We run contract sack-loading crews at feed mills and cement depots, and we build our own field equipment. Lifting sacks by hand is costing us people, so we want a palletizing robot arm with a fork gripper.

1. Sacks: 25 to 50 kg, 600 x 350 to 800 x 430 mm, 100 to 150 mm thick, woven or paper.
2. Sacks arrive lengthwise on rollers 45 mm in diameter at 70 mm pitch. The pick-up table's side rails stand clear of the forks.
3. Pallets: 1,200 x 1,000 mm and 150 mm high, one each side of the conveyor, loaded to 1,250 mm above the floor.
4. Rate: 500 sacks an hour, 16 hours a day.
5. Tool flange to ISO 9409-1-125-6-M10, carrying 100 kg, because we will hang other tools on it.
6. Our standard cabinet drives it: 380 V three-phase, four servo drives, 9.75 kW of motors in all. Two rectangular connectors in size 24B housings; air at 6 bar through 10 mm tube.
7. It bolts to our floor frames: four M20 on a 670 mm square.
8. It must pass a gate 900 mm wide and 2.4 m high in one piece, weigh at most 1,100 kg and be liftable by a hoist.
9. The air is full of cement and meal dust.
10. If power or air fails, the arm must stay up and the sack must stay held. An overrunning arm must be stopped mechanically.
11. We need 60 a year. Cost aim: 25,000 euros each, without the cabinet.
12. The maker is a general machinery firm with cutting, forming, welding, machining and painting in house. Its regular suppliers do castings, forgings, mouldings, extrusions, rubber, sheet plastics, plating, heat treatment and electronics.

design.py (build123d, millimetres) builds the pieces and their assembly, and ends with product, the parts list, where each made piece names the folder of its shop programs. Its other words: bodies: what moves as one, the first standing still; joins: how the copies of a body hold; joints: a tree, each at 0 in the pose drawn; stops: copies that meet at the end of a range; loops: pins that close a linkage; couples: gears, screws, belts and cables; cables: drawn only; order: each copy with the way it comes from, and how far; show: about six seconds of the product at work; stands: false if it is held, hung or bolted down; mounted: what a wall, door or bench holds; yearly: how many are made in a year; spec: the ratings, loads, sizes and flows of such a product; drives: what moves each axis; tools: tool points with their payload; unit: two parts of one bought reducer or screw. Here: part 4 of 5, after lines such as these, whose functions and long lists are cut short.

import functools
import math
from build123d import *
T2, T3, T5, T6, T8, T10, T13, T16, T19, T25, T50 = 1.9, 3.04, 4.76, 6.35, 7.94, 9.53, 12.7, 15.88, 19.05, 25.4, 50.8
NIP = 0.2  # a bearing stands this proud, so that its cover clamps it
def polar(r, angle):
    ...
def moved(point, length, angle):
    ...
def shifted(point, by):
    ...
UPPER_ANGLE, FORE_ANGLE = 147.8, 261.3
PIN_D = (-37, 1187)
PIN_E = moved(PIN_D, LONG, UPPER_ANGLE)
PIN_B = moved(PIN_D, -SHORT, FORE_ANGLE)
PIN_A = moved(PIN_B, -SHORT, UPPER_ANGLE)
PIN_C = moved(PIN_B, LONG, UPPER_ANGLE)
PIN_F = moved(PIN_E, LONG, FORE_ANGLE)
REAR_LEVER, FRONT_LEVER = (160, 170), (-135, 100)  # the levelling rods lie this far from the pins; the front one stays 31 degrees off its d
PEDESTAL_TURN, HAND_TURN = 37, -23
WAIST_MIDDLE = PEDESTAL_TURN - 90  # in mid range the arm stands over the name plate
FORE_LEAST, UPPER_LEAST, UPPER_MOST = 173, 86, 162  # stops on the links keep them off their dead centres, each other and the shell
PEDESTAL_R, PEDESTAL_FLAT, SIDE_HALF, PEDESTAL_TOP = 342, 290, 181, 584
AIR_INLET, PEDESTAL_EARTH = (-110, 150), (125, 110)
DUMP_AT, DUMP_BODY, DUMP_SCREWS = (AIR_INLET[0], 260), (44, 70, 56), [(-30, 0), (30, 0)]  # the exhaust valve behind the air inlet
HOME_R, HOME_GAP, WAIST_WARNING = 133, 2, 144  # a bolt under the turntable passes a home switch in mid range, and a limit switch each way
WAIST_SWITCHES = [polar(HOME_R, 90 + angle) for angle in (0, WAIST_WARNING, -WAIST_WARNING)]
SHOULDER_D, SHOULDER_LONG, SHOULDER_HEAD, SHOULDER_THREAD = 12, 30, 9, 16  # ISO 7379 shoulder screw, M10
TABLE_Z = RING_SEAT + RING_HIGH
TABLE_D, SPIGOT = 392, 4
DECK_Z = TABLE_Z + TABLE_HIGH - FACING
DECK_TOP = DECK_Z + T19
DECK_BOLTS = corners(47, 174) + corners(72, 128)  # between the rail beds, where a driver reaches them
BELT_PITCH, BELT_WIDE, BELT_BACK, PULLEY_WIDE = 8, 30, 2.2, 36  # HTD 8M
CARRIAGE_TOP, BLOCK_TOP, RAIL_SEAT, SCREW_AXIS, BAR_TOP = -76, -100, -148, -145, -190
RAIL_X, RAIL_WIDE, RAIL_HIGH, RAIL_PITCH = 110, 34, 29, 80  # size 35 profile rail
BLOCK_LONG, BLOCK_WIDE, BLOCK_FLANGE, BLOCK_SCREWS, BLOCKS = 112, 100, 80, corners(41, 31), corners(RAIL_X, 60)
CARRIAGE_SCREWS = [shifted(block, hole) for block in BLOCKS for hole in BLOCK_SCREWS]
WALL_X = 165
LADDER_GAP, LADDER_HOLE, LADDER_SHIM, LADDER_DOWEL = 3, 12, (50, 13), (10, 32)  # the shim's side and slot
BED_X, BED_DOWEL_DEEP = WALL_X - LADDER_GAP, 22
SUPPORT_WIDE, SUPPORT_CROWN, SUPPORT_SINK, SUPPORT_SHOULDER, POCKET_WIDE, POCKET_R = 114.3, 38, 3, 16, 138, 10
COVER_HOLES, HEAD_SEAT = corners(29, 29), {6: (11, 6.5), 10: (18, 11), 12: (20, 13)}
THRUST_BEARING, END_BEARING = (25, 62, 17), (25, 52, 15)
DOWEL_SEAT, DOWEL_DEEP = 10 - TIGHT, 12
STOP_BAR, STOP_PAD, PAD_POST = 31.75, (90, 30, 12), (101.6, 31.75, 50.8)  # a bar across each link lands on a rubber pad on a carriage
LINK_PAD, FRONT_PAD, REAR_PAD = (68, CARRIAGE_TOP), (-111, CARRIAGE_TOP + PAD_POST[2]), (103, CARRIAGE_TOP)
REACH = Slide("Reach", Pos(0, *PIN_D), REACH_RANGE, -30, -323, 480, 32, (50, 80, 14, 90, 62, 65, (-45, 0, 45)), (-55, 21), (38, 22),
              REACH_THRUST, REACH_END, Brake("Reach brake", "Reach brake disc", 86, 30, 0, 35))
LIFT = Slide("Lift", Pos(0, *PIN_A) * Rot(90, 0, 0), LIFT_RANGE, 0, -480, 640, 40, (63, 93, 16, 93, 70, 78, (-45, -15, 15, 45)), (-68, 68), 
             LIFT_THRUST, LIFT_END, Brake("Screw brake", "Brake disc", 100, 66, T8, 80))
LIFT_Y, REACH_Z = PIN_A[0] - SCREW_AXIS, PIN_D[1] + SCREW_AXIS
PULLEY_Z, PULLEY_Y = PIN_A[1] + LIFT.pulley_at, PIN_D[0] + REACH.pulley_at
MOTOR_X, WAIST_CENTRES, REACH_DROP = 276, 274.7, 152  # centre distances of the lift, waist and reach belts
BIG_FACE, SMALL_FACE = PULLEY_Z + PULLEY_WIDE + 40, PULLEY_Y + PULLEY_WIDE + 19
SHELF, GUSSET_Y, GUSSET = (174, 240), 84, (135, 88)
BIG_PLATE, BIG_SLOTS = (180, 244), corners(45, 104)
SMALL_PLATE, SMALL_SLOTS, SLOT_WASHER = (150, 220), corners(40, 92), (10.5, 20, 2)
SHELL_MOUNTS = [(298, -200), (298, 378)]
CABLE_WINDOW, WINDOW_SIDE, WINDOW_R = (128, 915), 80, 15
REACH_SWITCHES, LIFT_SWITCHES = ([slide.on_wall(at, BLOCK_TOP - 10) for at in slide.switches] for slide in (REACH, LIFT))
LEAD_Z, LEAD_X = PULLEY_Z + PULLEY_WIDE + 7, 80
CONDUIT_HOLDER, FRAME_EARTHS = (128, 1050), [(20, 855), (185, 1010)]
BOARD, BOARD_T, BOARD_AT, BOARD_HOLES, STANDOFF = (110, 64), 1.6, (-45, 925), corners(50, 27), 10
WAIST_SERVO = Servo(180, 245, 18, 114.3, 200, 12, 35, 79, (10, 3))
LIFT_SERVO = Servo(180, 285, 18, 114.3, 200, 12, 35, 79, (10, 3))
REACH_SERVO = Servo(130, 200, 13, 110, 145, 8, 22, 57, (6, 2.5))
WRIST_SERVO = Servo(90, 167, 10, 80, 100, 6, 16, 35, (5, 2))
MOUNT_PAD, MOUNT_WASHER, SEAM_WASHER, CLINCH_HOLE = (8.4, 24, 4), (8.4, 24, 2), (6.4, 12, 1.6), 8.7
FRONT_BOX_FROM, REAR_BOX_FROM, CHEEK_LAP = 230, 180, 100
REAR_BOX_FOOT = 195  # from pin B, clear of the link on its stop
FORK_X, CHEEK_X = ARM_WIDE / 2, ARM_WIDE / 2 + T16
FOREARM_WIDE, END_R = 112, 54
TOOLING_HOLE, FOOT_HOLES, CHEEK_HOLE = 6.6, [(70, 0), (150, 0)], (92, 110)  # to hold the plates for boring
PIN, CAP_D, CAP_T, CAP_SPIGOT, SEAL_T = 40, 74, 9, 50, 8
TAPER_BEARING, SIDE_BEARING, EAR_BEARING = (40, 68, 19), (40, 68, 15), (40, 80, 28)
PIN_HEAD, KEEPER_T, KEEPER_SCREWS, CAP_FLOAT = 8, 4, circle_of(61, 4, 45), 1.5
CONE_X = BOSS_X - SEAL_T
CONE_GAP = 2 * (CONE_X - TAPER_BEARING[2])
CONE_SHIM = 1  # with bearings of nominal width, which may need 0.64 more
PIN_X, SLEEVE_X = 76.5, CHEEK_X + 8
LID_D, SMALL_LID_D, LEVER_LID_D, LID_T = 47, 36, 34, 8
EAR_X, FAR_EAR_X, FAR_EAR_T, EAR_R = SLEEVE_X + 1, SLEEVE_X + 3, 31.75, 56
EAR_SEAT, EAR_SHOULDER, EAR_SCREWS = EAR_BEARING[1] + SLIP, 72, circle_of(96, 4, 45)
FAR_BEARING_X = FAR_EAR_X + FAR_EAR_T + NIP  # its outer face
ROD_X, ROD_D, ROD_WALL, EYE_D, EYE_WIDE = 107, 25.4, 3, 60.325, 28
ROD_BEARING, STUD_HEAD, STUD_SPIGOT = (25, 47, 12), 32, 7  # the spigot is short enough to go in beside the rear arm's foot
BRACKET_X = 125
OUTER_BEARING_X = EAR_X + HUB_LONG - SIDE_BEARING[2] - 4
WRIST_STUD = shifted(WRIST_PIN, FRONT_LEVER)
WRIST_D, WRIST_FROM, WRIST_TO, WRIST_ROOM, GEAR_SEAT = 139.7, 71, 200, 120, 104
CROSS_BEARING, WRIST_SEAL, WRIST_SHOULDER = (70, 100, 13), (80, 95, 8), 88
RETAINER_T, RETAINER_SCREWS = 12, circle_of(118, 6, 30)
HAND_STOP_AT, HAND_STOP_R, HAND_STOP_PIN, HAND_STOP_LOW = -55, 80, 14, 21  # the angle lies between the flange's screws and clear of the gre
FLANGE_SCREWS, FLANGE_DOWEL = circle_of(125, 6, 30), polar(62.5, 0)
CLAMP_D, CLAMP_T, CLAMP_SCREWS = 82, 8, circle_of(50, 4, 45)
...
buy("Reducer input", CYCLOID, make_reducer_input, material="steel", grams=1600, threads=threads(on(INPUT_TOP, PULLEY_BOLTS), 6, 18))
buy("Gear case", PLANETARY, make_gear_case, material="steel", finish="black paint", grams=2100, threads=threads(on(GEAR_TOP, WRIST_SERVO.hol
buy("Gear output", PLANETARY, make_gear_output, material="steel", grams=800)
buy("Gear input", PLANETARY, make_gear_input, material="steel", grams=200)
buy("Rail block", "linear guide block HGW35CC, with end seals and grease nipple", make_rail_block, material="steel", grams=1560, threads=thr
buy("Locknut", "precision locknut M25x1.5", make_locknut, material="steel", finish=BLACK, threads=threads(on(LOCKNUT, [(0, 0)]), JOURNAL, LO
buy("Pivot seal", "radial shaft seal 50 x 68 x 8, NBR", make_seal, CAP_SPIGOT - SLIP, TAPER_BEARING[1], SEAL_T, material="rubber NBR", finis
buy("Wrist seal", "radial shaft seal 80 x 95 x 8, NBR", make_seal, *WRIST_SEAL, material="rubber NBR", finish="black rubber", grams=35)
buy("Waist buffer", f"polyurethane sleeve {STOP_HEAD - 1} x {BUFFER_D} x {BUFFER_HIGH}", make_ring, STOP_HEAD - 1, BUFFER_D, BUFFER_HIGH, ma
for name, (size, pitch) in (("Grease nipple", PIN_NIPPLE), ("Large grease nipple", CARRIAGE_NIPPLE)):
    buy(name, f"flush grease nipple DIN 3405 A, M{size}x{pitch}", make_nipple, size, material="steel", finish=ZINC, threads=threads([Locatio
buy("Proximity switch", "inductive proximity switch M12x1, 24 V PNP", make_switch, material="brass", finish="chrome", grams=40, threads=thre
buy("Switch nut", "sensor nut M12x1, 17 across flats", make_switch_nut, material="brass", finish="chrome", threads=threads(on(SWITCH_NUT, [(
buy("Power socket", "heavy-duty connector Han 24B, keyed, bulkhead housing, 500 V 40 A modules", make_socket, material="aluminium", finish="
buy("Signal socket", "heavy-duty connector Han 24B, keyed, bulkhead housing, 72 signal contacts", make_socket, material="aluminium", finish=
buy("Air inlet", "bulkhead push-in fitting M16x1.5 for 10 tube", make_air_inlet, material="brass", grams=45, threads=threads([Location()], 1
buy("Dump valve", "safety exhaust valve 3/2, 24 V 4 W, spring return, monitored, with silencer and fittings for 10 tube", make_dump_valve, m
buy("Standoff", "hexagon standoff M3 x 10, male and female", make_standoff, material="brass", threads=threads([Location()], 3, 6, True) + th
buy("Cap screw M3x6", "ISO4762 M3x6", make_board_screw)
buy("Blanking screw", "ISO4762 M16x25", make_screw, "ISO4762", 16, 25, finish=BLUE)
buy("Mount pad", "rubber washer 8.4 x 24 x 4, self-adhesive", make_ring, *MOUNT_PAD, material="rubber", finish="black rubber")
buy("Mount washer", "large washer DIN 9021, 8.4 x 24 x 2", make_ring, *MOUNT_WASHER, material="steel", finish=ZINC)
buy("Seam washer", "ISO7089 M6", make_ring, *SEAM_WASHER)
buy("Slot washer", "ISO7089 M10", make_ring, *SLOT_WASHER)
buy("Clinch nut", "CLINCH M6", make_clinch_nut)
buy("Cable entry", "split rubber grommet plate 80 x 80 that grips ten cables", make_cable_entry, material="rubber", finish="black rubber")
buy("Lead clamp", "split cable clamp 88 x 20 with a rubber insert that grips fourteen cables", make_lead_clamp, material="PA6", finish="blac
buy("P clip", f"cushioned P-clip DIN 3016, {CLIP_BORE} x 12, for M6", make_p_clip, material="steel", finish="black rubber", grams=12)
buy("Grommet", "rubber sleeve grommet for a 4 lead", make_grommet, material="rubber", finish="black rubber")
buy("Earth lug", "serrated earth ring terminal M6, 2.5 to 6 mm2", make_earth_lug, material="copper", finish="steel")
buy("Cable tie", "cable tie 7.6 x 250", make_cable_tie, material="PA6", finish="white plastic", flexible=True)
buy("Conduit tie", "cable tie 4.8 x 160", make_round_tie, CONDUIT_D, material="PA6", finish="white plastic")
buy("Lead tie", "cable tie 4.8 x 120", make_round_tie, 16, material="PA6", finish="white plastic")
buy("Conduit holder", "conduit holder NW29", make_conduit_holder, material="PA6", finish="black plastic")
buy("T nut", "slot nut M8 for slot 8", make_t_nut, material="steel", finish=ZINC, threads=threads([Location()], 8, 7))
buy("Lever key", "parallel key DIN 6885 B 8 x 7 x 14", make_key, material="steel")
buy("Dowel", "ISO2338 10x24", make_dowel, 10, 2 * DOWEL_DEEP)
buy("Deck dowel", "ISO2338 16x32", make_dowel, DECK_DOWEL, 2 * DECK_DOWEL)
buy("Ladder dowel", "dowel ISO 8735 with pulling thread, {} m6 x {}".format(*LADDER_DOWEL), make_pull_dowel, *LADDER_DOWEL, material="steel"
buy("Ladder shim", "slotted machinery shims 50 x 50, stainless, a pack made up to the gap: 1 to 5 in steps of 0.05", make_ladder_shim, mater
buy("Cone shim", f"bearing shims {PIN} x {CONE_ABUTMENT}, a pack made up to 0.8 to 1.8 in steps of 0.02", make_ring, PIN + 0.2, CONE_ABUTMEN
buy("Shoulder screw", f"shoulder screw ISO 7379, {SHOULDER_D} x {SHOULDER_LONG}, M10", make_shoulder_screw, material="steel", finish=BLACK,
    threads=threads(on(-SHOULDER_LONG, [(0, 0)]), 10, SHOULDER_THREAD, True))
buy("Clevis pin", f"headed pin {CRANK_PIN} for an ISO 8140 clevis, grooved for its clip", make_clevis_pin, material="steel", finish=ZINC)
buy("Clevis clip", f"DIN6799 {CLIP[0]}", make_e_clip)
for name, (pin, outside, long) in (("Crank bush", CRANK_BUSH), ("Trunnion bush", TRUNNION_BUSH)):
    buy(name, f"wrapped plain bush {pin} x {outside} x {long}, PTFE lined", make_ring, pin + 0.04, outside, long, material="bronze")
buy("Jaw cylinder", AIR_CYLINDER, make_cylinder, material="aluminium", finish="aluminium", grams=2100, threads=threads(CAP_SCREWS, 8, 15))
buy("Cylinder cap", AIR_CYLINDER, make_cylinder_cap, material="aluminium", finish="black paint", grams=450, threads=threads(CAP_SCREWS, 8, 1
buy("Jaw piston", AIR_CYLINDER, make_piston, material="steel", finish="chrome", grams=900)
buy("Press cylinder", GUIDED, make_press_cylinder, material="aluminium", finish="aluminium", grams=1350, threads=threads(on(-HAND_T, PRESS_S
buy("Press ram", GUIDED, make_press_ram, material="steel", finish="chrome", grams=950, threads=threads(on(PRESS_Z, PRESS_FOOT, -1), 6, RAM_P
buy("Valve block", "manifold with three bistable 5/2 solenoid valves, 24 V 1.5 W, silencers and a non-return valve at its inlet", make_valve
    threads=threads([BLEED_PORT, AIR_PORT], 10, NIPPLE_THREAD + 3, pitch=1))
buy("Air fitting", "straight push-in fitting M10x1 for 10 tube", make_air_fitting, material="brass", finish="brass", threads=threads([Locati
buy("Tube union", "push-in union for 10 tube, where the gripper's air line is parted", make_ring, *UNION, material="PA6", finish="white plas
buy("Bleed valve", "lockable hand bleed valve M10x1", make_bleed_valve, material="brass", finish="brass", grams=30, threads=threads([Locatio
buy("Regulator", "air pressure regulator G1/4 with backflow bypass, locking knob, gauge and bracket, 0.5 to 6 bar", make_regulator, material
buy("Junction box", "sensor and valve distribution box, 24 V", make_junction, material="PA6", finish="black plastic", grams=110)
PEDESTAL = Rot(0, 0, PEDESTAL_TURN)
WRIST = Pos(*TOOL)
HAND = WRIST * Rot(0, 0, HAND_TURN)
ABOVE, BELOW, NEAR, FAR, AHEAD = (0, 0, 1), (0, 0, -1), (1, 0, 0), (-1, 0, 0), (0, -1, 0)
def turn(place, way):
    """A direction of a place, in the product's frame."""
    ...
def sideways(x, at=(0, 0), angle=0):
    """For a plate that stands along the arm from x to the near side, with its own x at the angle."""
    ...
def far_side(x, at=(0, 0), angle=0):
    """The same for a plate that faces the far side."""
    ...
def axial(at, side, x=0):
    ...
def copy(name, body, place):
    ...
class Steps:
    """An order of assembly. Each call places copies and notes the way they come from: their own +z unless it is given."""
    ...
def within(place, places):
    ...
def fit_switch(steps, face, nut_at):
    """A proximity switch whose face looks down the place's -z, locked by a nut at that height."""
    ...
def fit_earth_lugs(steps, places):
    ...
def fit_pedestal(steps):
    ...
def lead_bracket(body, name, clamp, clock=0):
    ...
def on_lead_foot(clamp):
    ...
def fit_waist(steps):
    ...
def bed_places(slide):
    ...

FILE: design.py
def frame():
    steps = Steps("turret", "frame")
    deck = steps.put("Deck", Pos(0, 0, DECK_Z))
    walls = [steps.put(name, place, ABOVE, 900, weld=[deck]) for name, place in (("Frame wall", sideways(WALL_X)), ("Far wall", far_side(WALL_X, angle=180)))]
    for wall, side, place in zip(walls, (1, -1), (LIFT_MOTOR, WAIST_SHELF)):
        shelf = steps.put("Motor shelf", place * Pos(0, 0, -2 * T13), (side, 0, 0), weld=[wall])
        for y in (GUSSET_Y + T13, -GUSSET_Y):
            steps.put("Gusset", place * Pos(WALL_X + T13 - MOTOR_X, y - T13 / 2, -2 * T13) * Rot(90, 0, 0), (side, 0, 0), weld=[wall, shelf])
        lug = Plane((0, SMALL_FACE + T13 * (side > 0), REACH_Z - REACH_DROP), x_dir=(side, 0, 0), z_dir=(0, -side, 0)).location
        steps.put("Motor lug", lug, AHEAD, weld=[wall])
    return steps


def ladder(slide):
    steps = Steps("turret", f"{slide.name.lower()} ladder")
    first, second = bed_places(slide)
    bed = steps.put(f"{slide.name} bed", first)
    bars = [steps.put(support.bar, slide.place * Pos(0, at, BAR_TOP), turn(slide.place, BELOW), weld=[bed]) for support, at in slide.supports]
    steps.put(f"{slide.name} bed", second, weld=bars)
    return steps


def fit_pulley(steps, name, place, body):
    teeth, bore, key, _, hub = PULLEYS[name]
    steps.put(name, place, turn(place, BELOW), 200, body)
    steps.put(screw(6, 8, "ISO4026"), place * facing((bore / 2 + key[1] + 8, 0, set_screw_seat(teeth, hub)[1]), (1, 0, 0)), travel=80, body=body)


def screw_unit(slide):
    name, low = slide.name, slide.name.lower()
    steps, spindle, carriage = Steps("turret", f"{low} screw unit"), f"{low} screw", f"{low} carriage"
    axis = slide.place * Plane((0, 0, SCREW_AXIS), x_dir=(-1, 0, 0), z_dir=(0, 1, 0)).location
    flange, back, forth = axis * Pos(0, 0, slide.flange_at), turn(axis, BELOW), turn(axis, ABOVE)
    shaft = copy(f"{name} screw", spindle, axis)
    steps.step([shaft, copy(f"{name} nut", carriage, flange)], None, 0)
    housing = steps.put(f"{name} nut housing", flange, back, 700, carriage)
    for place in within(flange, on_housing(slide, slide.dowels)):
        steps.put("Dowel", place * Pos(0, 0, -DOWEL_DEEP), body=carriage, press=[housing])
    steps.many(screw(8, 20), within(flange, on(slide.flange_t - 8.5, slide.nut_screws)), body=carriage)
    fixed, block = axis * Pos(0, 0, slide.fixed) * Rot(0, 180, 0), Steps("turret", f"{low} thrust block")
    seat, cover = block.put(slide.thrust.block, fixed), fixed * Pos(0, 0, slide.thrust.long + NIP)
    for k in range(slide.thrust.bearings):
        block.bearing("7305", fixed * Pos(0, 0, SUPPORT_SHOULDER + k * THRUST_BEARING[2]), seat, spindle)
    block.put("Bearing cover", cover)
    block.many(screw(6, 20), within(cover, on(T8, COVER_HOLES)))
    block.put("Stop ring", fixed * Rot(180, 0, 0), glue=[seat])
    steps.group(block, back, 300)
    steps.put("Locknut", cover, body=spindle)
    fit_pulley(steps, "Screw pulley", axis * Pos(0, 0, slide.pulley_at), spindle)
    end, block = axis * Pos(0, 0, slide.end), Steps("turret", f"{low} end block")
    seat = block.put(slide.far.block, end)
    JOINS.append([block.bearing("6205", end * Pos(0, 0, slide.far.long - END_BEARING[2] - 1), None, spindle), shaft, "press"])
    block.put("Stop ring", end * Rot(180, 0, 0), glue=[seat])
    steps.group(block, forth, 200)
    brake, place = slide.brake, axis * Pos(0, 0, slide.brake_at)
    if brake.cover:
        steps.put("Bearing cover", end * Pos(0, 0, slide.far.long))
    steps.unit([(brake.body, "turret"), (brake.disc, spindle)], place, travel=200)
    steps.many(screw(6, brake.screw_long), within(place, on(brake.long - HEAD_SEAT[6][1], slide.far.cover_holes)))
    return steps


def fit_boss_bearings(steps, boss, at, pin_body):
    steps.put("Cone spacer", axial(at, 1, -CONE_GAP / 2), body=pin_body)
    steps.bearing("32008", axial(at, -1, CONE_GAP / 2), boss, pin_body)
    steps.put("Cone shim", axial(at, 1, CONE_GAP / 2 - CONE_SHIM), travel=120, body=pin_body)
    steps.bearing("32008", axial(at, 1, CONE_GAP / 2), boss, pin_body)
    for side in (1, -1):
        steps.put("Pivot seal", axial(at, side, CONE_X), travel=60, press=[boss])


def fit_stop_pad(steps, slide, pad, seat):
    steps.put("Stop pad", slide.place * Pos(0, *pad), travel=60, glue=[seat])


def over_pad(slide, pad, angle):
    """The place of a stop bar that lies on the pad once its link has turned back by the angle."""
    return slide.place * Rot(angle, 0, 0) * Pos(0, *pad) * Pos(0, 0, STOP_PAD[2])

def carriage_weldment(slide, body):
    steps = Steps(body, f"{body} weldment")
    plate = steps.put(f"{slide.name} carriage", slide.place * Pos(0, slide.carriage, CARRIAGE_TOP))
    if slide is LIFT:
        web = steps.put("Carriage web", sideways(0, PIN_A, 90), AHEAD, weld=[plate])
        fit_boss_bearings(steps, steps.put("Pivot boss", axial(PIN_A, 1), AHEAD, weld=[web]), PIN_A, "rear arm")
        fit_stop_pad(steps, slide, REAR_PAD, plate)
    else:
        for name, place in (("Carriage ear", sideways(EAR_X, PIN_D)), ("Locating ear", FAR_EAR), ("Rod post", sideways(BRACKET_X, PIN_D))):
            steps.put(name, place, ABOVE, weld=[plate])
        fit_stop_pad(steps, slide, FRONT_PAD, steps.put("Pad post", slide.place * Pos(0, *FRONT_PAD), weld=[plate]))
        fit_stop_pad(steps, slide, LINK_PAD, plate)
    return steps


def fit_slide(frame_steps, slide):
    """Built on the bench, and lowered between the walls."""
    name, body = slide.name, slide.name.lower() + " carriage"
    steps, table, out = ladder(slide), slide.place * Pos(0, slide.carriage, 0), turn(slide.place, ABOVE)
    for bed in bed_places(slide):
        rail = bed * Pos(0, 0, RAIL_SEAT - BAR_TOP)
        steps.put(f"{name} rail", rail)
        steps.many(screw(8, 35), within(rail, on(RAIL_HIGH - 12, [(0, y) for y in slide.rail_holes])))
    steps.group(screw_unit(slide), out)
    steps.many("Rail block", within(table, on(RAIL_SEAT, BLOCKS)), ABOVE if slide is LIFT else AHEAD, 600, body)
    for support, at in slide.supports:
        steps.many(screw(support.size, 90), within(slide.place * Pos(0, at, 0), on(SCREW_AXIS + SUPPORT_CROWN - HEAD_SEAT[support.size][1], support.screws)), travel=130)
    steps.group(carriage_weldment(slide, body), out, 800)
    steps.many(screw(10, 40), within(table, on(CARRIAGE_TOP, CARRIAGE_SCREWS)), body=body)
    steps.many(screw(10, 40), within(slide.place * Pos(0, slide.housing_at, 0), on(CARRIAGE_TOP, slide.housing_screws)), body=body)
    frame_steps.group(steps, ABOVE, 900)
    screws, across = slide.beside_bed(slide.rail_holes), 90 * (slide is LIFT)
    frame_steps.many(screw(10, 35, "ISO7380"), [axial(at, side, WALL_X + T13) for side in (1, -1) for at in screws])
    frame_steps.many("Ladder shim", [sideways(x, at, across) for x in (BED_X, -WALL_X) for at in screws], out)
    for side, wall, bed in ((1, "Frame wall-1", f"{name} bed-1"), (-1, "Far wall-1", f"{name} bed-2")):
        for at in slide.beside_bed(slide.bed_dowels):
            frame_steps.put("Ladder dowel", axial(at, side, WALL_X + T13 - LADDER_DOWEL[1]), travel=80, press=[wall, bed])


def fit_motor(steps, name, servo, place, plate, seats, pulley_from, way, clock=Location()):
    unit, rotor = Steps("turret", f"{name.lower()} motor"), f"{name.lower()} rotor"
    unit.put(plate, place * Pos(0, 0, -T13))
    unit.step([copy(f"{name} stator", "turret", place * clock), copy(f"{name} rotor", rotor, place)], turn(place, ABOVE), 300)
    unit.many(screw(servo.screw, 30 if servo.screw > 8 else 25), within(place, on(servo.flange, servo.holes)), travel=350)
    fit_pulley(unit, f"{name} pulley", place * Pos(0, 0, -pulley_from), rotor)
    steps.group(unit, way)
    steps.many("Slot washer", seats)
    steps.many(screw(10, 25), [seat * Pos(0, 0, SLOT_WASHER[2]) for seat in seats])


def fit_lid(steps, name, place, body, long=30):
    steps.put(name, place, travel=100, body=body)
    steps.put(screw(10, long, "ISO10642"), place * Pos(0, 0, LID_T), travel=100, body=body)


def fit_keeper_pin(steps, name, at, angle, body):
    place = sideways(0, at, angle)
    steps.put(name, place, FAR, 400, body)
    steps.many(screw(5, 20), within(place, on(-CHEEK_X - PIN_HEAD, KEEPER_SCREWS, -1)), travel=60, body=body)
    steps.put("Grease nipple", axial(at, -1, CHEEK_X + PIN_HEAD), travel=40, body=body)


def fit_pin(steps, at, angle, body):
    fit_keeper_pin(steps, "Pivot pin", at, angle, body)
    steps.put("Pivot cap", axial(at, 1), travel=150, body=body)
    steps.put(screw(10, 30, "ISO10642"), axial(at, 1, CHEEK_X + CAP_T - 2), travel=100, body=body)


def fit_carriage_pin(steps):
    unit, rings = Steps("front arm", "carriage pin with bearing"), [("Outer ring 2208", "reach carriage"), ("Inner ring 2208", "front arm")]
    unit.put("Carriage pin", axial(PIN_D, 1))
    unit.unit(rings, axial(PIN_D, 1, -FAR_BEARING_X))
    unit.put("Ear spacer", axial(PIN_D, 1, EAR_BEARING[2] - FAR_BEARING_X))
    unit.put("Large grease nipple", axial(PIN_D, -1, FAR_BEARING_X + PIN_HEAD), travel=40)
    steps.group(unit, FAR, 500)
    cover = FAR_EAR * Pos(0, 0, FAR_EAR_T + NIP)
    steps.put("Ear cover", cover, body="reach carriage")
    steps.many(screw(6, 20), within(cover, on(T8, EAR_SCREWS)), body="reach carriage")
    steps.unit(rings, axial(PIN_D, 1, SLEEVE_X), travel=120)
    fit_lid(steps, "Pin lid", axial(PIN_D, 1, SLEEVE_X + EAR_BEARING[2]), "front arm")


def upper_arm(which, box_at, long, cheeks, stop):
    body = f"{which.lower()} arm"
    steps, box = Steps(body, body + " weldment"), sideways(0, box_at, UPPER_ANGLE) * Pos(T6, 0, 0)
    tube, forks = steps.put(f"{which} arm box", box), []
    for (name, at, angle), end in zip(cheeks, (box * Rot(0, 0, 180), box * Pos(long, 0, 0))):
        plate = steps.put(f"{which} end plate", end * Plane.YZ.location, weld=[tube])
        forks.append([steps.put(name, side(FORK_X, at, angle), weld=[tube, plate]) for side in (sideways, far_side)])
        steps.put(f"{which} fork web", end * Pos(T6, 0, 0) * Rot(90, 0, 0), turn(end, NEAR), 500, weld=[plate, *forks[-1]])
    steps.put("Arm stop", stop, weld=forks[0])
    return steps


def upper_arms():
    steps = Steps("link", "upper arms")
    plates = [steps.put("Link plate", sideways(-FOREARM_WIDE / 2, PIN_B, FORE_ANGLE))]
    bosses = [steps.put("Pivot boss", axial(at, 1), weld=plates) for at in (PIN_B, PIN_D)]
    stop = steps.put("Link stop", over_pad(REACH, LINK_PAD, FORE_ANGLE - FORE_LEAST), NEAR, weld=plates)
    steps.put("Link plate", sideways(FOREARM_WIDE / 2 - T8, PIN_B, FORE_ANGLE), weld=bosses + [stop])
    for boss, at, body in zip(bosses, (PIN_B, PIN_D), ("rear arm", "front arm")):
        fit_boss_bearings(steps, boss, at, body)
    rear = upper_arm("Rear", moved(PIN_B, REAR_BOX_FOOT, UPPER_ANGLE), REAR_BOX, [("Rear arm foot", PIN_A, UPPER_ANGLE), ("Rear arm cheek", PIN_C, UPPER_ANGLE - 180)],
                     over_pad(LIFT, REAR_PAD, UPPER_ANGLE - UPPER_LEAST))
    steps.group(rear, ABOVE)
    fit_pin(steps, PIN_B, UPPER_ANGLE, "rear arm")
    front = upper_arm("Front", moved(PIN_D, FRONT_BOX_FROM, UPPER_ANGLE), FRONT_BOX, [("Front arm cheek", PIN_D, UPPER_ANGLE), ("Front arm cheek", PIN_E, UPPER_ANGLE - 180)],
                      over_pad(REACH, FRONT_PAD, UPPER_ANGLE - UPPER_MOST))
    steps.group(front, BELOW)
    keeper = far_side(0, PIN_D, UPPER_ANGLE)
    steps.put("Pivot sleeve", axial(PIN_D, 1), body="front arm")
    steps.put("Keeper sleeve", keeper, body="front arm")
    steps.many(screw(5, 16), within(keeper, on(CHEEK_X + KEEPER_T, KEEPER_SCREWS)), travel=60, body="front arm")
    return steps


def forearm():
    steps, middle = Steps("forearm", "forearm weldment"), sideways(0, PIN_C, FORE_ANGLE)
    side = steps.put("Forearm side", sideways(-FOREARM_WIDE / 2, PIN_C, FORE_ANGLE))
    parts = [steps.put("Pivot boss", axial(at, 1), weld=[side]) for at in (PIN_C, PIN_E, PIN_F)]
    strips = [steps.put(name, middle * strip_start(circles), NEAR, weld=[side]) for name, circles in (("Forearm front", FRONT_STRIP), ("Forearm back", BACK_STRIP))]
    steps.put("Forearm side", sideways(FOREARM_WIDE / 2 - T5, PIN_C, FORE_ANGLE), weld=parts + strips)
    for boss, at, body in zip(parts, (PIN_C, PIN_E, PIN_F), ("rear arm", "front arm", "wrist")):
        fit_boss_bearings(steps, boss, at, body)
    return steps


def wrist():
    steps = Steps("wrist", "wrist unit")
    housing = steps.put("Wrist housing", WRIST)
    steps.put("Far wrist cheek", WRIST * far_side(FORK_X, angle=180), weld=[housing])
    cheek = steps.put("Near wrist cheek", WRIST * sideways(FORK_X), weld=[housing])
    steps.put("Wrist stud", WRIST * axial(WRIST_STUD, 1), weld=[cheek])
    stop = WRIST * Rot(0, 0, HAND_STOP_AT)
    post = steps.put("Wrist stop post", stop, turn(stop, NEAR), weld=[housing])
    steps.put("Wrist stop pin", stop * Pos(HAND_STOP_R, 0, HAND_STOP_LOW), press=[post])
    steps.bearing("RB7013", WRIST * on(WRIST_FROM + CROSS_BEARING[2], [(0, 0)], -1)[0], housing, "hand")
    retainer = steps.put("Wrist retainer", WRIST, BELOW)
    steps.many(screw(6, 16), within(WRIST, on(WRIST_FROM - RETAINER_T + 6.5, RETAINER_SCREWS, -1)))
    steps.put("Wrist seal", WRIST * on(WRIST_FROM - RETAINER_T + WRIST_SEAL[2], [(0, 0)], -1)[0], press=[retainer])
    hub = steps.put("Output hub", HAND, BELOW, body="hand")
    steps.put("Dowel", HAND * Pos(*FLANGE_DOWEL, -10), BELOW, body="hand", press=[hub])
    clamp = HAND * Pos(0, 0, WRIST_FROM + CROSS_BEARING[2])
    steps.put("Bearing clamp", clamp, body="hand")
    steps.many(screw(6, 20), within(clamp, on(CLAMP_T, CLAMP_SCREWS)), travel=300, body="hand")
    steps.step([copy("Gear case", "wrist", WRIST), copy("Gear output", "hand", HAND), copy("Gear input", "wrist rotor", WRIST * Rot(0, 0, 90))], ABOVE, 300)
    steps.many(screw(6, 20), within(WRIST, on(GEAR_SEAT + GEAR_FLANGE[1], GEAR_SCREWS)), travel=300)
    steps.unit([("Wrist stator", "wrist"), ("Wrist rotor", "wrist rotor")], WRIST_MOTOR)
    steps.put("P clip", WRIST_CLIP, travel=250)
    seats = within(WRIST_MOTOR, on(WRIST_SERVO.flange, WRIST_SERVO.holes))
    steps.many(screw(6, 20), [seat * Pos(0, 0, CLIP_T * (k == CLIP_CORNER)) for k, seat in enumerate(seats)], travel=250)
    steps.put("Grease nipple", WRIST * on_wrist_nipple(), travel=40)
    steps.put("Switch bracket", WRIST * Plane((0, SENSOR_FLAT, SENSOR_TOP), x_dir=BELOW, z_dir=(0, 1, 0)).location)
    steps.many(screw(5, 10), within(WRIST, on_sensor_flat(SENSOR_FLAT + T3)))
    fit_earth_lugs(steps, [WRIST_LUG])
    steps.put("Grommet", WRIST * sideways(CHEEK_X, CHEEK_HOLE), travel=60, press=[cheek])
    fit_switch(steps, WRIST_HOME, SENSOR_FOOT + T3 - 10)
    steps.put("Switch nut", WRIST * Pos(*HOME_FLAG, SENSOR_FOOT - SWITCH_NUT), BELOW, 200)
    return steps


def rod(body, ends, angle, stud_bodies, studs):
    steps = Steps(body, body + " unit")
    tube = steps.put("Levelling rod", sideways(ROD_X, moved(ends[0], ROD_FROM, angle), angle))
    eyes = [steps.put("Rod eye", sideways(ROD_X, at, way), (0, *polar(-1, way)), weld=[tube]) for at, way in zip(ends, (angle, angle - 180))]
    for k, (eye, at, stud_body) in enumerate(zip(eyes, ends, stud_bodies)):
        for side in (1, -1):
            steps.bearing("6005", facing((ROD_X + side * (EYE_WIDE / 2 - ROD_BEARING[2]), *at), (side, 0, 0)), eye, stud_body)
            if side > 0:
                steps.put("Rod spacer", axial(at, 1, ROD_X - EYE_WIDE / 2 + ROD_BEARING[2]), FAR, body=stud_body)
        if k < studs:
            steps.put("Rod stud", axial(at, 1), FAR, body=stud_body)
            steps.put("Rod spacer", axial(at, 1, ROD_X + EYE_WIDE / 2), body=stud_body)
    return steps


def fit_levelling(steps):
    foot, head, knee, ankle = shifted(PIN_D, REAR_LEVER), shifted(PIN_E, REAR_LEVER), shifted(PIN_E, FRONT_LEVER), shifted(PIN_F, FRONT_LEVER)
    steps.group(rod("rear rod", (foot, head), UPPER_ANGLE, ("reach carriage", "bracket"), 2),
                turn={"at": (ROD_X, *foot), "axis": NEAR, "angle": -30}, path=[(-STUD_SPIGOT - 1, 0, 0), (0, 0, 600)])
    fit_lid(steps, "Stud lid", axial(foot, 1, BRACKET_X + T13), "reach carriage")
    steps.group(rod("front rod", (knee, ankle), FORE_ANGLE, ("bracket", "wrist"), 1), NEAR)
    fit_lid(steps, "Stud lid", axial(ankle, 1, ROD_X + EYE_WIDE / 2), "wrist", 25)
    bracket = Steps("bracket", "bracket weldment")
    plate = bracket.put("Elbow bracket", sideways(BRACKET_X, PIN_E))
    hub = bracket.put("Bracket hub", axial(PIN_E, 1, EAR_X), FAR, weld=[plate])
    bracket.bearing("6008", facing((SLEEVE_X + SIDE_BEARING[2], *PIN_E), FAR), hub, "front arm")
    bracket.put("Hub spacer", axial(PIN_E, 1, SLEEVE_X + SIDE_BEARING[2]), body="front arm")
    bracket.bearing("6008", axial(PIN_E, 1, OUTER_BEARING_X), hub, "front arm")
    steps.group(bracket, NEAR)
    fit_lid(steps, "Pin lid", axial(PIN_E, 1, OUTER_BEARING_X + SIDE_BEARING[2]), "front arm")
    for at in (head, knee):
        fit_lid(steps, "Stud lid", axial(at, 1, BRACKET_X + T13), "bracket")
    for body, tube, places in (("rear rod", "Levelling rod-1", REAR_TIES), ("front rod", "Levelling rod-2", FRONT_TIES)):
        steps.body = body
        JOINS.extend([steps.laid("Cable tie", place, "tied"), tube, "tie"] for place in places)
    for name, steps.body, place in [("Conduit tie", *each) for each in ARCH_TIES] + [("Lead tie", "wrist", LEAD_TIE)]:
        steps.laid(name, place, "tied")


def upright(y):
    """For a plate that stands across the bag, from y toward -y."""
    return Pos(0, y, 0) * Rot(90, 0, 0)


def fit_jaw(steps, k, half):
    body, pivot = f"jaw {k}", half * Pos(JAW_X, 0, JAW_Z)
    jaw, unit = pivot * Rot(0, -JAW_OPEN, 0), Steps("hand", f"jaw shaft {k}")
    shaft = unit.put("Jaw shaft", jaw * upright(0), body=body)
    arm = jaw * upright(0) * Rot(0, 0, 90 - JAW_OPEN / 2)
    crank = unit.put("Jaw crank", arm, turn(arm, BELOW), body=body, weld=[shaft])
    unit.put("Crank bush", arm * Pos(CRANK_R, 0, -CRANK_BUSH[2] / 2), body=body, press=[crank])
    for side in (1, -1):
        out, place = turn(half, (0, side, 0)), pivot * Rot(0, 0, 90 - 90 * side) * upright(BEAM_Y + T19 / 2)
        hanger = Steps("hand", f"hanger {k} {'left' if side > 0 else 'right'}")
        hanger.bearing("6005", place * Pos(0, 0, T19 - ROD_BEARING[2]), hanger.put("Shaft hanger", place), body)
        unit.group(hanger, out, 200)
        end = jaw * Plane((0, 0, 0), x_dir=NEAR, z_dir=(0, side, 0)).location
        unit.put("Lever spacer", end * Pos(0, 0, SHAFT_SHOULDER + ROD_BEARING[2]), body=body)
        unit.put("Lever key", end * Pos(ROD_BEARING[0] / 2 - KEY[2], 0, SHAFT_END), body=body)
        unit.put("Jaw lever", jaw * upright(LEVER_Y + T16 if side > 0 else -LEVER_Y), out, body=body)
        fit_lid(unit, "Lever lid", end * Pos(0, 0, LEVER_Y + T16), body, 25)
    steps.group(unit, BELOW)
    steps.many(screw(8, 25), within(half, on(-2 * HAND_T - BEAM, HANGER_NUTS, -1)), travel=200)
    rack = Steps(body, f"rack {k}")
    bars = [rack.put("Rack bar", jaw * Pos(FINGER_X + FINGER / 2, 0, RACK_BARS[0]) * Rot(0, 90, 0))]
    fingers = [rack.put("Finger", jaw * Pos(0, (n - (FINGERS - 1) / 2) * FINGER_PITCH, 0), turn(jaw, FAR), weld=bars) for n in range(FINGERS)]
    rack.put("Rack bar", jaw * Pos(FINGER_X + FINGER / 2, 0, RACK_BARS[1]) * Rot(0, 90, 0), weld=fingers)
    steps.group(rack, BELOW)
    steps.many(screw(6, 25), [jaw * facing((LEVER_FOOT + 19, side * (LEVER_Y + T16 / 2), z), NEAR) for side in (1, -1) for z in RACK_BARS], body=body)
    unit, barrel, plate = Steps("hand", f"cylinder unit {k}"), half * BARREL, half * Pos(CROSS_X, 0, -HAND_T)
    unit.unit([("Jaw cylinder", f"cylinder {k}"), ("Cylinder cap", f"cylinder {k}"), ("Jaw piston", f"piston {k}")], barrel)
    for side in (1, -1):
        hanger, place = Steps("hand", f"trunnion hanger {k} {'left' if side > 0 else 'right'}"), barrel * Rot(0, 0, 90 + 90 * side) * upright(-TRUNNION_Y)
        hanger.put("Trunnion bush", place * Pos(0, 0, -T19 / 2), turn(place, BELOW), press=[hanger.put("Trunnion hanger", place)])
        unit.group(hanger, turn(half, (0, side, 0)), 100)
    unit.put("Cross plate", plate)
    unit.many(screw(6, 25), within(plate, on(T10, TRUNNION_SCREWS)))
    steps.group(unit, ABOVE)
    steps.many(screw(8, 20), within(plate, on(T10, CROSS_SCREWS)))
    pin = barrel * Pos(CLEVIS_X, 0, 0) * upright(-CLEVIS / 2)
    steps.put("Clevis pin", pin, travel=45, body=f"piston {k}")
    steps.put("Clevis clip", pin * Pos(0, 0, -CLEVIS - CLIP[2]) * Rot(0, 0, -90), ABOVE, 60, f"piston {k}")


def gripper():
    steps = Steps("hand", "gripper")
    steps.put("Gripper plate", HAND)
    steps.unit([("Press cylinder", "hand"), ("Press ram", "press")], HAND, BELOW)
    steps.many(screw(6, 25), within(HAND, on(SPIGOT - 7, PRESS_SCREWS)))
    steps.put(screw(8, 12), HAND * Pos(*HOME_FLAG, 0))
    steps.many("Gripper beam", within(HAND, on(-HAND_T - BEAM / 2, [(0, BEAM_Y), (0, -BEAM_Y)])), BELOW)
    above = PLATE_SCREWS + [shifted((side * CROSS_X, 0), p) for side in (1, -1) for p in CROSS_SCREWS]
    below = [half * p for half in HALVES for p in on(SLOT_LIP - HAND_T - BEAM, HANGER_NUTS, -1)]
    steps.many("T nut", within(HAND, on(-HAND_T - SLOT_LIP, above)) + below + within(REGULATOR, on(-SLOT_LIP, REGULATOR_SCREWS)), turn(HAND, NEAR), 850)
    steps.many(screw(8, 25), within(HAND, on(0, PLATE_SCREWS)))
    steps.put("Regulator", REGULATOR)
    steps.many(screw(8, 12, "ISO7380"), within(REGULATOR, on(2, REGULATOR_SCREWS)))
    for k, half in enumerate(HALVES, 1):
        fit_jaw(steps, k, half)
    steps.put("Junction box", BOXES[0])
    steps.many(screw(5, 30), within(BOXES[0], on(JUNCTION[2], BOX_SCREWS)))
    steps.put("Valve block", BOXES[1])
    steps.put("Bleed valve", BOXES[1] * BLEED_PORT, travel=40)
    steps.put("Air fitting", BOXES[1] * AIR_PORT, travel=60)
    steps.put("Valve cover", BOXES[1] * Pos(0, 0, VALVES[2]))
    steps.many(screw(5, 55), within(BOXES[1], on(VALVES[2] + T2, BOX_SCREWS)))
    return steps


def fit_gripper(steps):
    steps.group(gripper(), path=[(0, 0, -20), (0, -900, 0)])
    steps.many(screw(10, 30), within(HAND, on(-HAND_T, FLANGE_SCREWS, -1)), travel=200, body="hand")
    bar = HAND * on(PRESS_Z, [(0, 0)], -1)[0]
    steps.put("Press pad", bar * Pos(0, 0, T13), travel=40, body="press", glue=[steps.put("Press bar", bar, travel=100, body="press")])
    steps.many(screw(6, 16), within(bar, on(T13 - BAR_COUNTERBORE, PRESS_FOOT)), body="press")


def fit_covers(steps):
    steps.body = "base"
    for bow in BOWS:
        steps.put("Pedestal cover", bow, turn(bow, NEAR))
        steps.many(screw(6, 10, "ISO7380"), within(bow, on_bow(PEDESTAL_R + T2)))
    steps.body, far = "turret", Steps("turret", "far half")
    for place in on(DECK_Z, [(side * x, y) for x, y in SHELL_MOUNTS for side in (1, -1)], -1):
        steps.put("Mount pad", place, travel=60, glue=["Deck-1"])
    half = far.put("Far shell", Location())
    for name, circles, seam in (("Front strap", FRONT_STRAP, FRONT_SEAM), ("Rear strap", REAR_STRAP, REAR_SEAM)):
        nutted = Steps("turret", name.lower() + " with nuts")
        strap = nutted.put(name, strap_place(circles), glue=[half])  # polyurethane glue, which lets the shell grow with heat
        for place in on_strap(circles, seam, -T3):
            nutted.put("Clinch nut", strap_place(circles) * place * Rot(180, 0, 0), travel=40, press=[strap])
        far.group(nutted, NEAR, 300)
    for side in (-1, 1):
        steps.group(far, FAR) if side < 0 else steps.put("Near shell", Location(), NEAR, 600)
        steps.many("Mount washer", mount_screws(side), travel=40)
        steps.many(screw(8, 25, "ISO7380"), [place * Pos(0, 0, MOUNT_WASHER[2]) for place in mount_screws(side)], travel=60)
    steps.many("Seam washer", seam_screws())
    steps.many(screw(6, 16, "ISO7380"), [place * Pos(0, 0, SEAM_WASHER[2]) for place in seam_screws()])


def tie(at, angle, along, side):
    """A tie on a rod, that far from its pin; the conduit lies at the angle side from the near side."""
    across = Vector(0, *polar(1, angle - 90))
    return Plane((ROD_X, *moved(at, along, angle)), x_dir=Vector(NEAR) * polar(1, side)[0] + across * polar(1, side)[1], z_dir=(0, *polar(1, angle))).location


BOWS = [PEDESTAL * Rot(0, 0, angle) * Pos(0, 0, T19) for angle in (90, -90)]
HOME_Z = TABLE_Z - SPIGOT - SHOULDER_LONG - SHOULDER_HEAD - HOME_GAP
WAIST_FACES = within(PEDESTAL, on(HOME_Z, WAIST_SWITCHES, -1))
DUMP_PLACE = PEDESTAL * Plane((PEDESTAL_FLAT - T13, DUMP_AT[0], T19 + DUMP_AT[1]), x_dir=(0, -1, 0), z_dir=FAR).location
LOWER_CLAMP, UPPER_CLAMP = PEDESTAL * Pos(LEAD_X - T5, 0, T19 + WALL_X) * Rot(0, -90, 0), Pos(0, 0, LEAD_Z + T5)
LOWER_CLOCK = WAIST_MIDDLE - PEDESTAL_TURN  # the lower clamp is turned by this on its bracket
FAR_EAR = far_side(FAR_EAR_X, PIN_D, 180)
PEDESTAL_LUG = PEDESTAL * Plane((PEDESTAL_FLAT - T13, PEDESTAL_EARTH[0], T19 + PEDESTAL_EARTH[1]), x_dir=ABOVE, z_dir=FAR).location
FRAME_LUGS = [sideways(WALL_X + T13, at, angle) for at, angle in zip(FRAME_EARTHS, (0, -90))]
WRIST_LUG = WRIST * sideways(CHEEK_X, WRIST_EARTH, 180)
LIMITS = [axial(at, 1, WALL_X - 3) for at in REACH_SWITCHES] + [axial(at, -1, WALL_X - 3) for at in LIFT_SWITCHES]
WAIST_SHELF, LIFT_MOTOR = Pos(-MOTOR_X, 0, BIG_FACE) * Rot(0, 0, 180), Pos(MOTOR_X, LIFT_Y, BIG_FACE)
WAIST_MOTOR, PLUGS_LEVEL = WAIST_SHELF * Pos(WAIST_CENTRES - MOTOR_X, 0, 0), Rot(0, 0, 90)
REACH_MOTOR = Plane((0, SMALL_FACE, REACH_Z - REACH_DROP), x_dir=ABOVE, z_dir=(0, 1, 0)).location
WRIST_MOTOR, CLIP_CORNER = WRIST * Pos(0, 0, GEAR_TOP) * Rot(0, 0, 90), 1
WRIST_CLIP = WRIST_MOTOR * Pos(*WRIST_SERVO.holes[CLIP_CORNER], WRIST_SERVO.flange) * Rot(0, 0, 45 + 90 * CLIP_CORNER)
WRIST_HOME, HOLDER_PLACE = WRIST * Pos(*HOME_FLAG, 10), sideways(WALL_X + T13, CONDUIT_HOLDER)
UNION_PLACE = WRIST * Pos(-45, -105, 105) * Rot(0, -15, 0)
BOARD_PLACE = sideways(WALL_X + T13, BOARD_AT)
REGULATOR = HAND * Pos(REGULATOR_X, 0, -HAND_T - BEAM / 2) * upright(-BEAM_Y - BEAM / 2)
HALVES = [HAND, HAND * Rot(0, 0, 180)]
BARREL, BOXES = Pos(TRUNNION_X, 0, CYLINDER_Z), [half * Pos(*BOX_AT, T10 - HAND_T) for half in HALVES]
HANGER_NUTS = [(JAW_X + x, side * BEAM_Y) for x in HANGER_SCREWS for side in (1, -1)]
REAR_TIES = [tie(shifted(PIN_D, REAR_LEVER), UPPER_ANGLE, along, side) for along, side in ((190, 75), (600, 75))]
FRONT_TIES = [tie(shifted(PIN_E, FRONT_LEVER), FORE_ANGLE, along, 40) for along in (690, 950)]
# round the conduit, which arches past the elbow with enough slack for the outstretched arm
ARCH_TIES = [("rear rod", facing((180, -795, 1884), (0.22, -0.97, -0.06))), ("front rod", facing((200, -1296, 1620), (-0.2, -0.42, -0.88)))]
LEAD_TIE = Plane((-85, -1320, 905), x_dir=(0, -1, 0), z_dir=(0.5, 0, 0.87)).location  # round the wrist motor's two leads

ORDER = Steps("base")
fit_pedestal(ORDER)
fit_waist(ORDER)
ORDER.group(frame(), ABOVE)
ORDER.many(screw(12, 40), on(DECK_TOP, DECK_BOLTS), travel=900)
BELT_MIDDLE = PULLEY_WIDE / 2
ORDER.laid("Waist belt", Pos(0, 0, PULLEY_Z + BELT_MIDDLE) * Rot(0, 0, 180), "threaded")
ORDER.group(lead_bracket("turret", "upper lead clamp", UPPER_CLAMP), ABOVE, 900)
ORDER.many(screw(8, 16), on_lead_foot(UPPER_CLAMP), travel=60)
fit_slide(ORDER, LIFT)
fit_slide(ORDER, REACH)
ORDER.laid("Lift belt", Pos(0, LIFT_Y, PULLEY_Z + BELT_MIDDLE), "threaded")
fit_motor(ORDER, "Waist", WAIST_SERVO, WAIST_MOTOR, "Large motor plate", within(WAIST_SHELF, on(0, BIG_SLOTS)), BIG_FACE - PULLEY_Z, ABOVE)
fit_motor(ORDER, "Lift", LIFT_SERVO, LIFT_MOTOR, "Large motor plate", within(LIFT_MOTOR, on(0, BIG_SLOTS)), BIG_FACE - PULLEY_Z, ABOVE)
fit_motor(ORDER, "Reach", REACH_SERVO, REACH_MOTOR, "Small motor plate", within(REACH_MOTOR, on(-T13, SMALL_SLOTS, -1)), SMALL_FACE - PULLEY_Y, AHEAD, PLUGS_LEVEL)
ORDER.laid("Reach belt", Plane((0, PULLEY_Y + BELT_MIDDLE, REACH_Z), x_dir=BELOW, z_dir=(0, 1, 0)).location, "threaded")
for face in LIMITS:
    fit_switch(ORDER, face, T13 + 3)
ORDER.many("Standoff", within(BOARD_PLACE, on(0, BOARD_HOLES)))
ORDER.put("Sensor board", BOARD_PLACE * Pos(0, 0, STANDOFF))
ORDER.many("Cap screw M3x6", within(BOARD_PLACE, on(STANDOFF + BOARD_T, BOARD_HOLES)))
for wall, x in (("Frame wall-1", WALL_X + T13), ("Far wall-1", -WALL_X)):
    ORDER.put("Cable entry", sideways(x, CABLE_WINDOW), travel=60, press=[wall])
fit_earth_lugs(ORDER, FRAME_LUGS)
ORDER.put("Conduit holder", HOLDER_PLACE)
ORDER.put(screw(6, 20), HOLDER_PLACE * Pos(0, 0, 8))
ORDER.group(upper_arms(), ABOVE)
fit_pin(ORDER, PIN_A, UPPER_ANGLE, "rear arm")
fit_carriage_pin(ORDER)
ORDER.group(forearm(), AHEAD)
fit_pin(ORDER, PIN_C, UPPER_ANGLE, "rear arm")
fit_keeper_pin(ORDER, "Elbow pin", PIN_E, UPPER_ANGLE, "front arm")
ORDER.put("Pivot sleeve", axial(PIN_E, 1), body="front arm")
ORDER.group(wrist(), AHEAD)
fit_pin(ORDER, PIN_F, 0, "wrist")
fit_levelling(ORDER)
fit_gripper(ORDER)
ORDER.put("Tube union", UNION_PLACE, AHEAD, body="wrist")
fit_covers(ORDER)

def copies(name):
    shape = SHAPES[name]()
    return [place * shape for place in PLACES[name]]


if __name__ == "__main__":
    assembly = Compound(children=[
        *copies("Base plate"),  # Base plate
        *copies("Pedestal back"),  # Pedestal back
        *copies("Pedestal front"),  # Pedestal front
        *copies("Pedestal bow"),  # Pedestal bow
        *copies("Top plate"),  # Top plate
        *copies("Blanking screw"),  # Blanking screw
        *copies("Stop post"),  # Stop post
        *copies("Stop pin"),  # Stop pin
        *copies("Waist buffer"),  # Waist buffer
        *copies("Set screw M8x12"),  # Set screw M8x12
        *copies("Name plate"),  # Name plate
        *copies("Button screw M4x8"),  # Button screw M4x8
        *copies("Power socket"),  # Power socket
        *copies("Cap screw M4x12"),  # Cap screw M4x12
        *copies("Signal socket"),  # Signal socket
        *copies("Air inlet"),  # Air inlet
        *copies("Earth lug"),  # Earth lug
        *copies("Cap screw M6x12"),  # Cap screw M6x12
        *copies("Dump valve"),  # Dump valve
        *copies("Cap screw M5x16"),  # Cap screw M5x16
        *copies("Turntable"),  # Turntable
        *copies("Shoulder screw"),  # Shoulder screw
        *copies("Deck dowel"),  # Deck dowel
        *copies("Slewing outer ring"),  # Slewing outer ring
        *copies("Slewing inner ring"),  # Slewing inner ring
        *copies("Cap screw M16x90"),  # Cap screw M16x90
        *copies("Cap screw M16x50"),  # Cap screw M16x50
        *copies("Flex plate"),  # Flex plate
        *copies("Proximity switch"),  # Proximity switch
        *copies("Switch nut"),  # Switch nut
        *copies("Slot washer"),  # Slot washer
        *copies("Cap screw M10x25"),  # Cap screw M10x25
        *copies("Reducer hub"),  # Reducer hub
        *copies("Reducer case"),  # Reducer case
        *copies("Reducer flange"),  # Reducer flange
        *copies("Reducer input"),  # Reducer input
        *copies("Cap screw M10x40"),  # Cap screw M10x40
        *copies("Cap screw M12x120"),  # Cap screw M12x120
        *copies("Tube liner"),  # Tube liner
        *copies("Big pulley"),  # Big pulley
        *copies("Cap screw M6x25"),  # Cap screw M6x25
        *copies("Lead bracket"),  # Lead bracket
        *copies("Lead clamp"),  # Lead clamp
        *copies("Cap screw M5x25"),  # Cap screw M5x25
        *copies("Cap screw M8x20"),  # Cap screw M8x20
        *copies("Deck"),  # Deck
        *copies("Frame wall"),  # Frame wall
        *copies("Far wall"),  # Far wall
        *copies("Motor shelf"),  # Motor shelf
        *copies("Gusset"),  # Gusset
        *copies("Motor lug"),  # Motor lug
        *copies("Cap screw M12x40"),  # Cap screw M12x40
        *copies("Waist belt"),  # Waist belt
        *copies("Cap screw M8x16"),  # Cap screw M8x16
        *copies("Lift bed"),  # Lift bed
        *copies("Lift thrust bar"),  # Lift thrust bar
        *copies("Thrust bar"),  # Thrust bar
        *copies("Lift rail"),  # Lift rail
        *copies("Cap screw M8x35"),  # Cap screw M8x35
        *copies("Lift screw"),  # Lift screw
        *copies("Lift nut"),  # Lift nut
        *copies("Lift nut housing"),  # Lift nut housing
        *copies("Dowel"),  # Dowel
        *copies("Lift thrust block"),  # Lift thrust block
        *copies("Outer ring 7305"),  # Outer ring 7305
        *copies("Inner ring 7305"),  # Inner ring 7305
        *copies("Bearing cover"),  # Bearing cover
        *copies("Cap screw M6x20"),  # Cap screw M6x20
        *copies("Stop ring"),  # Stop ring
        *copies("Locknut"),  # Locknut
        *copies("Screw pulley"),  # Screw pulley
        *copies("Set screw M6x8"),  # Set screw M6x8
        *copies("Lift end block"),  # Lift end block
        *copies("Outer ring 6205"),  # Outer ring 6205
        *copies("Inner ring 6205"),  # Inner ring 6205
        *copies("Screw brake"),  # Screw brake
        *copies("Brake disc"),  # Brake disc
        *copies("Cap screw M6x80"),  # Cap screw M6x80
        *copies("Rail block"),  # Rail block
        *copies("Cap screw M10x90"),  # Cap screw M10x90
        *copies("Lift carriage"),  # Lift carriage
        *copies("Carriage web"),  # Carriage web
        *copies("Pivot boss"),  # Pivot boss
        *copies("Cone spacer"),  # Cone spacer
        *copies("Outer ring 32008"),  # Outer ring 32008
        *copies("Inner ring 32008"),  # Inner ring 32008
        *copies("Cone shim"),  # Cone shim
        *copies("Pivot seal"),  # Pivot seal
        *copies("Stop pad"),  # Stop pad
        *copies("Button screw M10x35"),  # Button screw M10x35
        *copies("Ladder shim"),  # Ladder shim
        *copies("Ladder dowel"),  # Ladder dowel
        *copies("Reach bed"),  # Reach bed
        *copies("End bar"),  # End bar
        *copies("Reach rail"),  # Reach rail
        *copies("Reach screw"),  # Reach screw
        *copies("Reach nut"),  # Reach nut
        *copies("Reach nut housing"),  # Reach nut housing
        *copies("Thrust block"),  # Thrust block
        *copies("End block"),  # End block
        *copies("Reach brake"),  # Reach brake
        *copies("Reach brake disc"),  # Reach brake disc
        *copies("Cap screw M6x35"),  # Cap screw M6x35
        *copies("Cap screw M12x90"),  # Cap screw M12x90
        *copies("Reach carriage"),  # Reach carriage
        *copies("Carriage ear"),  # Carriage ear
        *copies("Locating ear"),  # Locating ear
        *copies("Rod post"),  # Rod post
        *copies("Pad post"),  # Pad post
        *copies("Lift belt"),  # Lift belt
        *copies("Large motor plate"),  # Large motor plate
        *copies("Waist stator"),  # Waist stator
        *copies("Waist rotor"),  # Waist rotor
        *copies("Cap screw M12x30"),  # Cap screw M12x30
        *copies("Waist pulley"),  # Waist pulley
        *copies("Lift stator"),  # Lift stator
        *copies("Lift rotor"),  # Lift rotor
        *copies("Lift pulley"),  # Lift pulley
        *copies("Small motor plate"),  # Small motor plate
        *copies("Reach stator"),  # Reach stator
        *copies("Reach rotor"),  # Reach rotor
        *copies("Cap screw M8x25"),  # Cap screw M8x25
        *copies("Reach pulley"),  # Reach pulley
        *copies("Reach belt"),  # Reach belt
        *copies("Standoff"),  # Standoff
        *copies("Sensor board"),  # Sensor board
        *copies("Cap screw M3x6"),  # Cap screw M3x6
        *copies("Cable entry"),  # Cable entry
        *copies("Conduit holder"),  # Conduit holder
        *copies("Link plate"),  # Link plate
        *copies("Link stop"),  # Link stop
        *copies("Rear arm box"),  # Rear arm box
        *copies("Rear end plate"),  # Rear end plate
        *copies("Rear arm foot"),  # Rear arm foot
        *copies("Rear fork web"),  # Rear fork web
        *copies("Rear arm cheek"),  # Rear arm cheek
        *copies("Arm stop"),  # Arm stop
        *copies("Pivot pin"),  # Pivot pin
        *copies("Cap screw M5x20"),  # Cap screw M5x20
        *copies("Grease nipple"),  # Grease nipple
        *copies("Pivot cap"),  # Pivot cap
        *copies("Countersunk screw M10x30"),  # Countersunk screw M10x30
        *copies("Front arm box"),  # Front arm box
        *copies("Front end plate"),  # Front end plate
        *copies("Front arm cheek"),  # Front arm cheek
        *copies("Front fork web"),  # Front fork web
        *copies("Pivot sleeve"),  # Pivot sleeve
        *copies("Keeper sleeve"),  # Keeper sleeve
        *copies("Carriage pin"),  # Carriage pin
        *copies("Outer ring 2208"),  # Outer ring 2208
        *copies("Inner ring 2208"),  # Inner ring 2208
        *copies("Ear spacer"),  # Ear spacer
        *copies("Large grease nipple"),  # Large grease nipple
        *copies("Ear cover"),  # Ear cover
        *copies("Pin lid"),  # Pin lid
        *copies("Forearm side"),  # Forearm side
        *copies("Forearm front"),  # Forearm front
        *copies("Forearm back"),  # Forearm back
        *copies("Elbow pin"),  # Elbow pin
        *copies("Wrist housing"),  # Wrist housing
        *copies("Far wrist cheek"),  # Far wrist cheek
        *copies("Near wrist cheek"),  # Near wrist cheek
        *copies("Wrist stud"),  # Wrist stud
        *copies("Wrist stop post"),  # Wrist stop post
        *copies("Wrist stop pin"),  # Wrist stop pin
        *copies("Outer ring RB7013"),  # Outer ring RB7013
        *copies("Inner ring RB7013"),  # Inner ring RB7013
        *copies("Wrist retainer"),  # Wrist retainer
        *copies("Cap screw M6x16"),  # Cap screw M6x16
        *copies("Wrist seal"),  # Wrist seal
        *copies("Output hub"),  # Output hub
        *copies("Bearing clamp"),  # Bearing clamp
        *copies("Gear case"),  # Gear case
        *copies("Gear output"),  # Gear output
        *copies("Gear input"),  # Gear input
        *copies("Wrist stator"),  # Wrist stator
        *copies("Wrist rotor"),  # Wrist rotor
        *copies("P clip"),  # P clip
        *copies("Switch bracket"),  # Switch bracket
        *copies("Cap screw M5x10"),  # Cap screw M5x10
        *copies("Grommet"),  # Grommet
        *copies("Levelling rod"),  # Levelling rod
        *copies("Rod eye"),  # Rod eye
        *copies("Outer ring 6005"),  # Outer ring 6005
        *copies("Inner ring 6005"),  # Inner ring 6005
        *copies("Rod spacer"),  # Rod spacer
        *copies("Rod stud"),  # Rod stud
        *copies("Stud lid"),  # Stud lid
        *copies("Countersunk screw M10x25"),  # Countersunk screw M10x25
        *copies("Elbow bracket"),  # Elbow bracket
        *copies("Bracket hub"),  # Bracket hub
        *copies("Outer ring 6008"),  # Outer ring 6008
        *copies("Inner ring 6008"),  # Inner ring 6008
        *copies("Hub spacer"),  # Hub spacer
        *copies("Cable tie"),  # Cable tie
        *copies("Conduit tie"),  # Conduit tie
        *copies("Lead tie"),  # Lead tie
        *copies("Gripper plate"),  # Gripper plate
        *copies("Press cylinder"),  # Press cylinder
        *copies("Press ram"),  # Press ram
        *copies("Cap screw M8x12"),  # Cap screw M8x12
        *copies("Gripper beam"),  # Gripper beam
        *copies("T nut"),  # T nut
        *copies("Regulator"),  # Regulator
        *copies("Button screw M8x12"),  # Button screw M8x12
        *copies("Jaw shaft"),  # Jaw shaft
        *copies("Jaw crank"),  # Jaw crank
        *copies("Crank bush"),  # Crank bush
        *copies("Shaft hanger"),  # Shaft hanger
        *copies("Lever spacer"),  # Lever spacer
        *copies("Lever key"),  # Lever key
        *copies("Jaw lever"),  # Jaw lever
        *copies("Lever lid"),  # Lever lid
        *copies("Rack bar"),  # Rack bar
        *copies("Finger"),  # Finger
        *copies("Jaw cylinder"),  # Jaw cylinder
        *copies("Cylinder cap"),  # Cylinder cap
        *copies("Jaw piston"),  # Jaw piston
        *copies("Trunnion hanger"),  # Trunnion hanger
        *copies("Trunnion bush"),  # Trunnion bush
        *copies("Cross plate"),  # Cross plate
        *copies("Clevis pin"),  # Clevis pin
        *copies("Clevis clip"),  # Clevis clip
        *copies("Junction box"),  # Junction box
        *copies("Cap screw M5x30"),  # Cap screw M5x30
        *copies("Valve block"),  # Valve block
        *copies("Bleed valve"),  # Bleed valve
        *copies("Air fitting"),  # Air fitting
        *copies("Valve cover"),  # Valve cover
        *copies("Cap screw M5x55"),  # Cap screw M5x55
        *copies("Cap screw M10x30"),  # Cap screw M10x30
        *copies("Press bar"),  # Press bar
        *copies("Press pad"),  # Press pad
        *copies("Tube union"),  # Tube union
        *copies("Pedestal cover"),  # Pedestal cover
        *copies("Button screw M6x10"),  # Button screw M6x10
        *copies("Mount pad"),  # Mount pad
        *copies("Far shell"),  # Far shell
        *copies("Front strap"),  # Front strap
        *copies("Clinch nut"),  # Clinch nut
        *copies("Rear strap"),  # Rear strap
        *copies("Mount washer"),  # Mount washer
        *copies("Button screw M8x25"),  # Button screw M8x25
        *copies("Near shell"),  # Near shell
        *copies("Seam washer"),  # Seam washer
        *copies("Button screw M6x16"),  # Button screw M6x16
    ])

# ---------------------------------------------------------------- cables
def free(body, *points, place=Location()):
    """Points that a cable passes in a smooth curve."""
    return [(body, (place * Pos(*point)).position, None) for point in points]


def routed(body, radius, *corners, place=Location()):
    """Straights between the corners, joined by bends of the radius, or as much of it as fits."""
    corners = [(place * Pos(*corner)).position for corner in corners]
    ways = [(b - a).normalized() for a, b in zip(corners, corners[1:])]
    room = [(b - a).length / (1 if k in (0, len(ways) - 1) else 2) for k, (a, b) in enumerate(zip(corners, corners[1:]))]
    points = [(body, corners[0], ways[0])]
    for k, corner in enumerate(corners[1:-1]):
        back = min(radius * math.tan(math.radians(ways[k].get_angle(ways[k + 1]) / 2)), room[k], room[k + 1])
        points += [(body, corner - ways[k] * back, ways[k]), (body, corner + ways[k + 1] * back, ways[k + 1])]
    points.append((body, corners[-1], ways[-1]))
    return [point for point, following in zip(points, points[1:]) if (following[1] - point[1]).length > 6] + points[-1:]


def plugged(body, place, way=BELOW):
    return [(body, place.position, Vector(turn(place, way)))]


def smoothed(points):
    return [(body, at, way or ((at - points[k - 1][1]).normalized() + (points[k + 1][1] - at).normalized()).normalized()) for k, (body, at, way) in enumerate(points)]


def cable(diameter, finish, points):
    return {"d": diameter, "finish": finish, "through": [[body, [round(v, 1) for v in at], [round(v, 3) for v in way]] for body, at, way in smoothed(points)]}


def tied(body, place):
    return plugged(body, place * Pos(TIE_REACH, 0, 0), ABOVE)


CONDUIT_X = WALL_X + T13 + HOLDER_AXIS
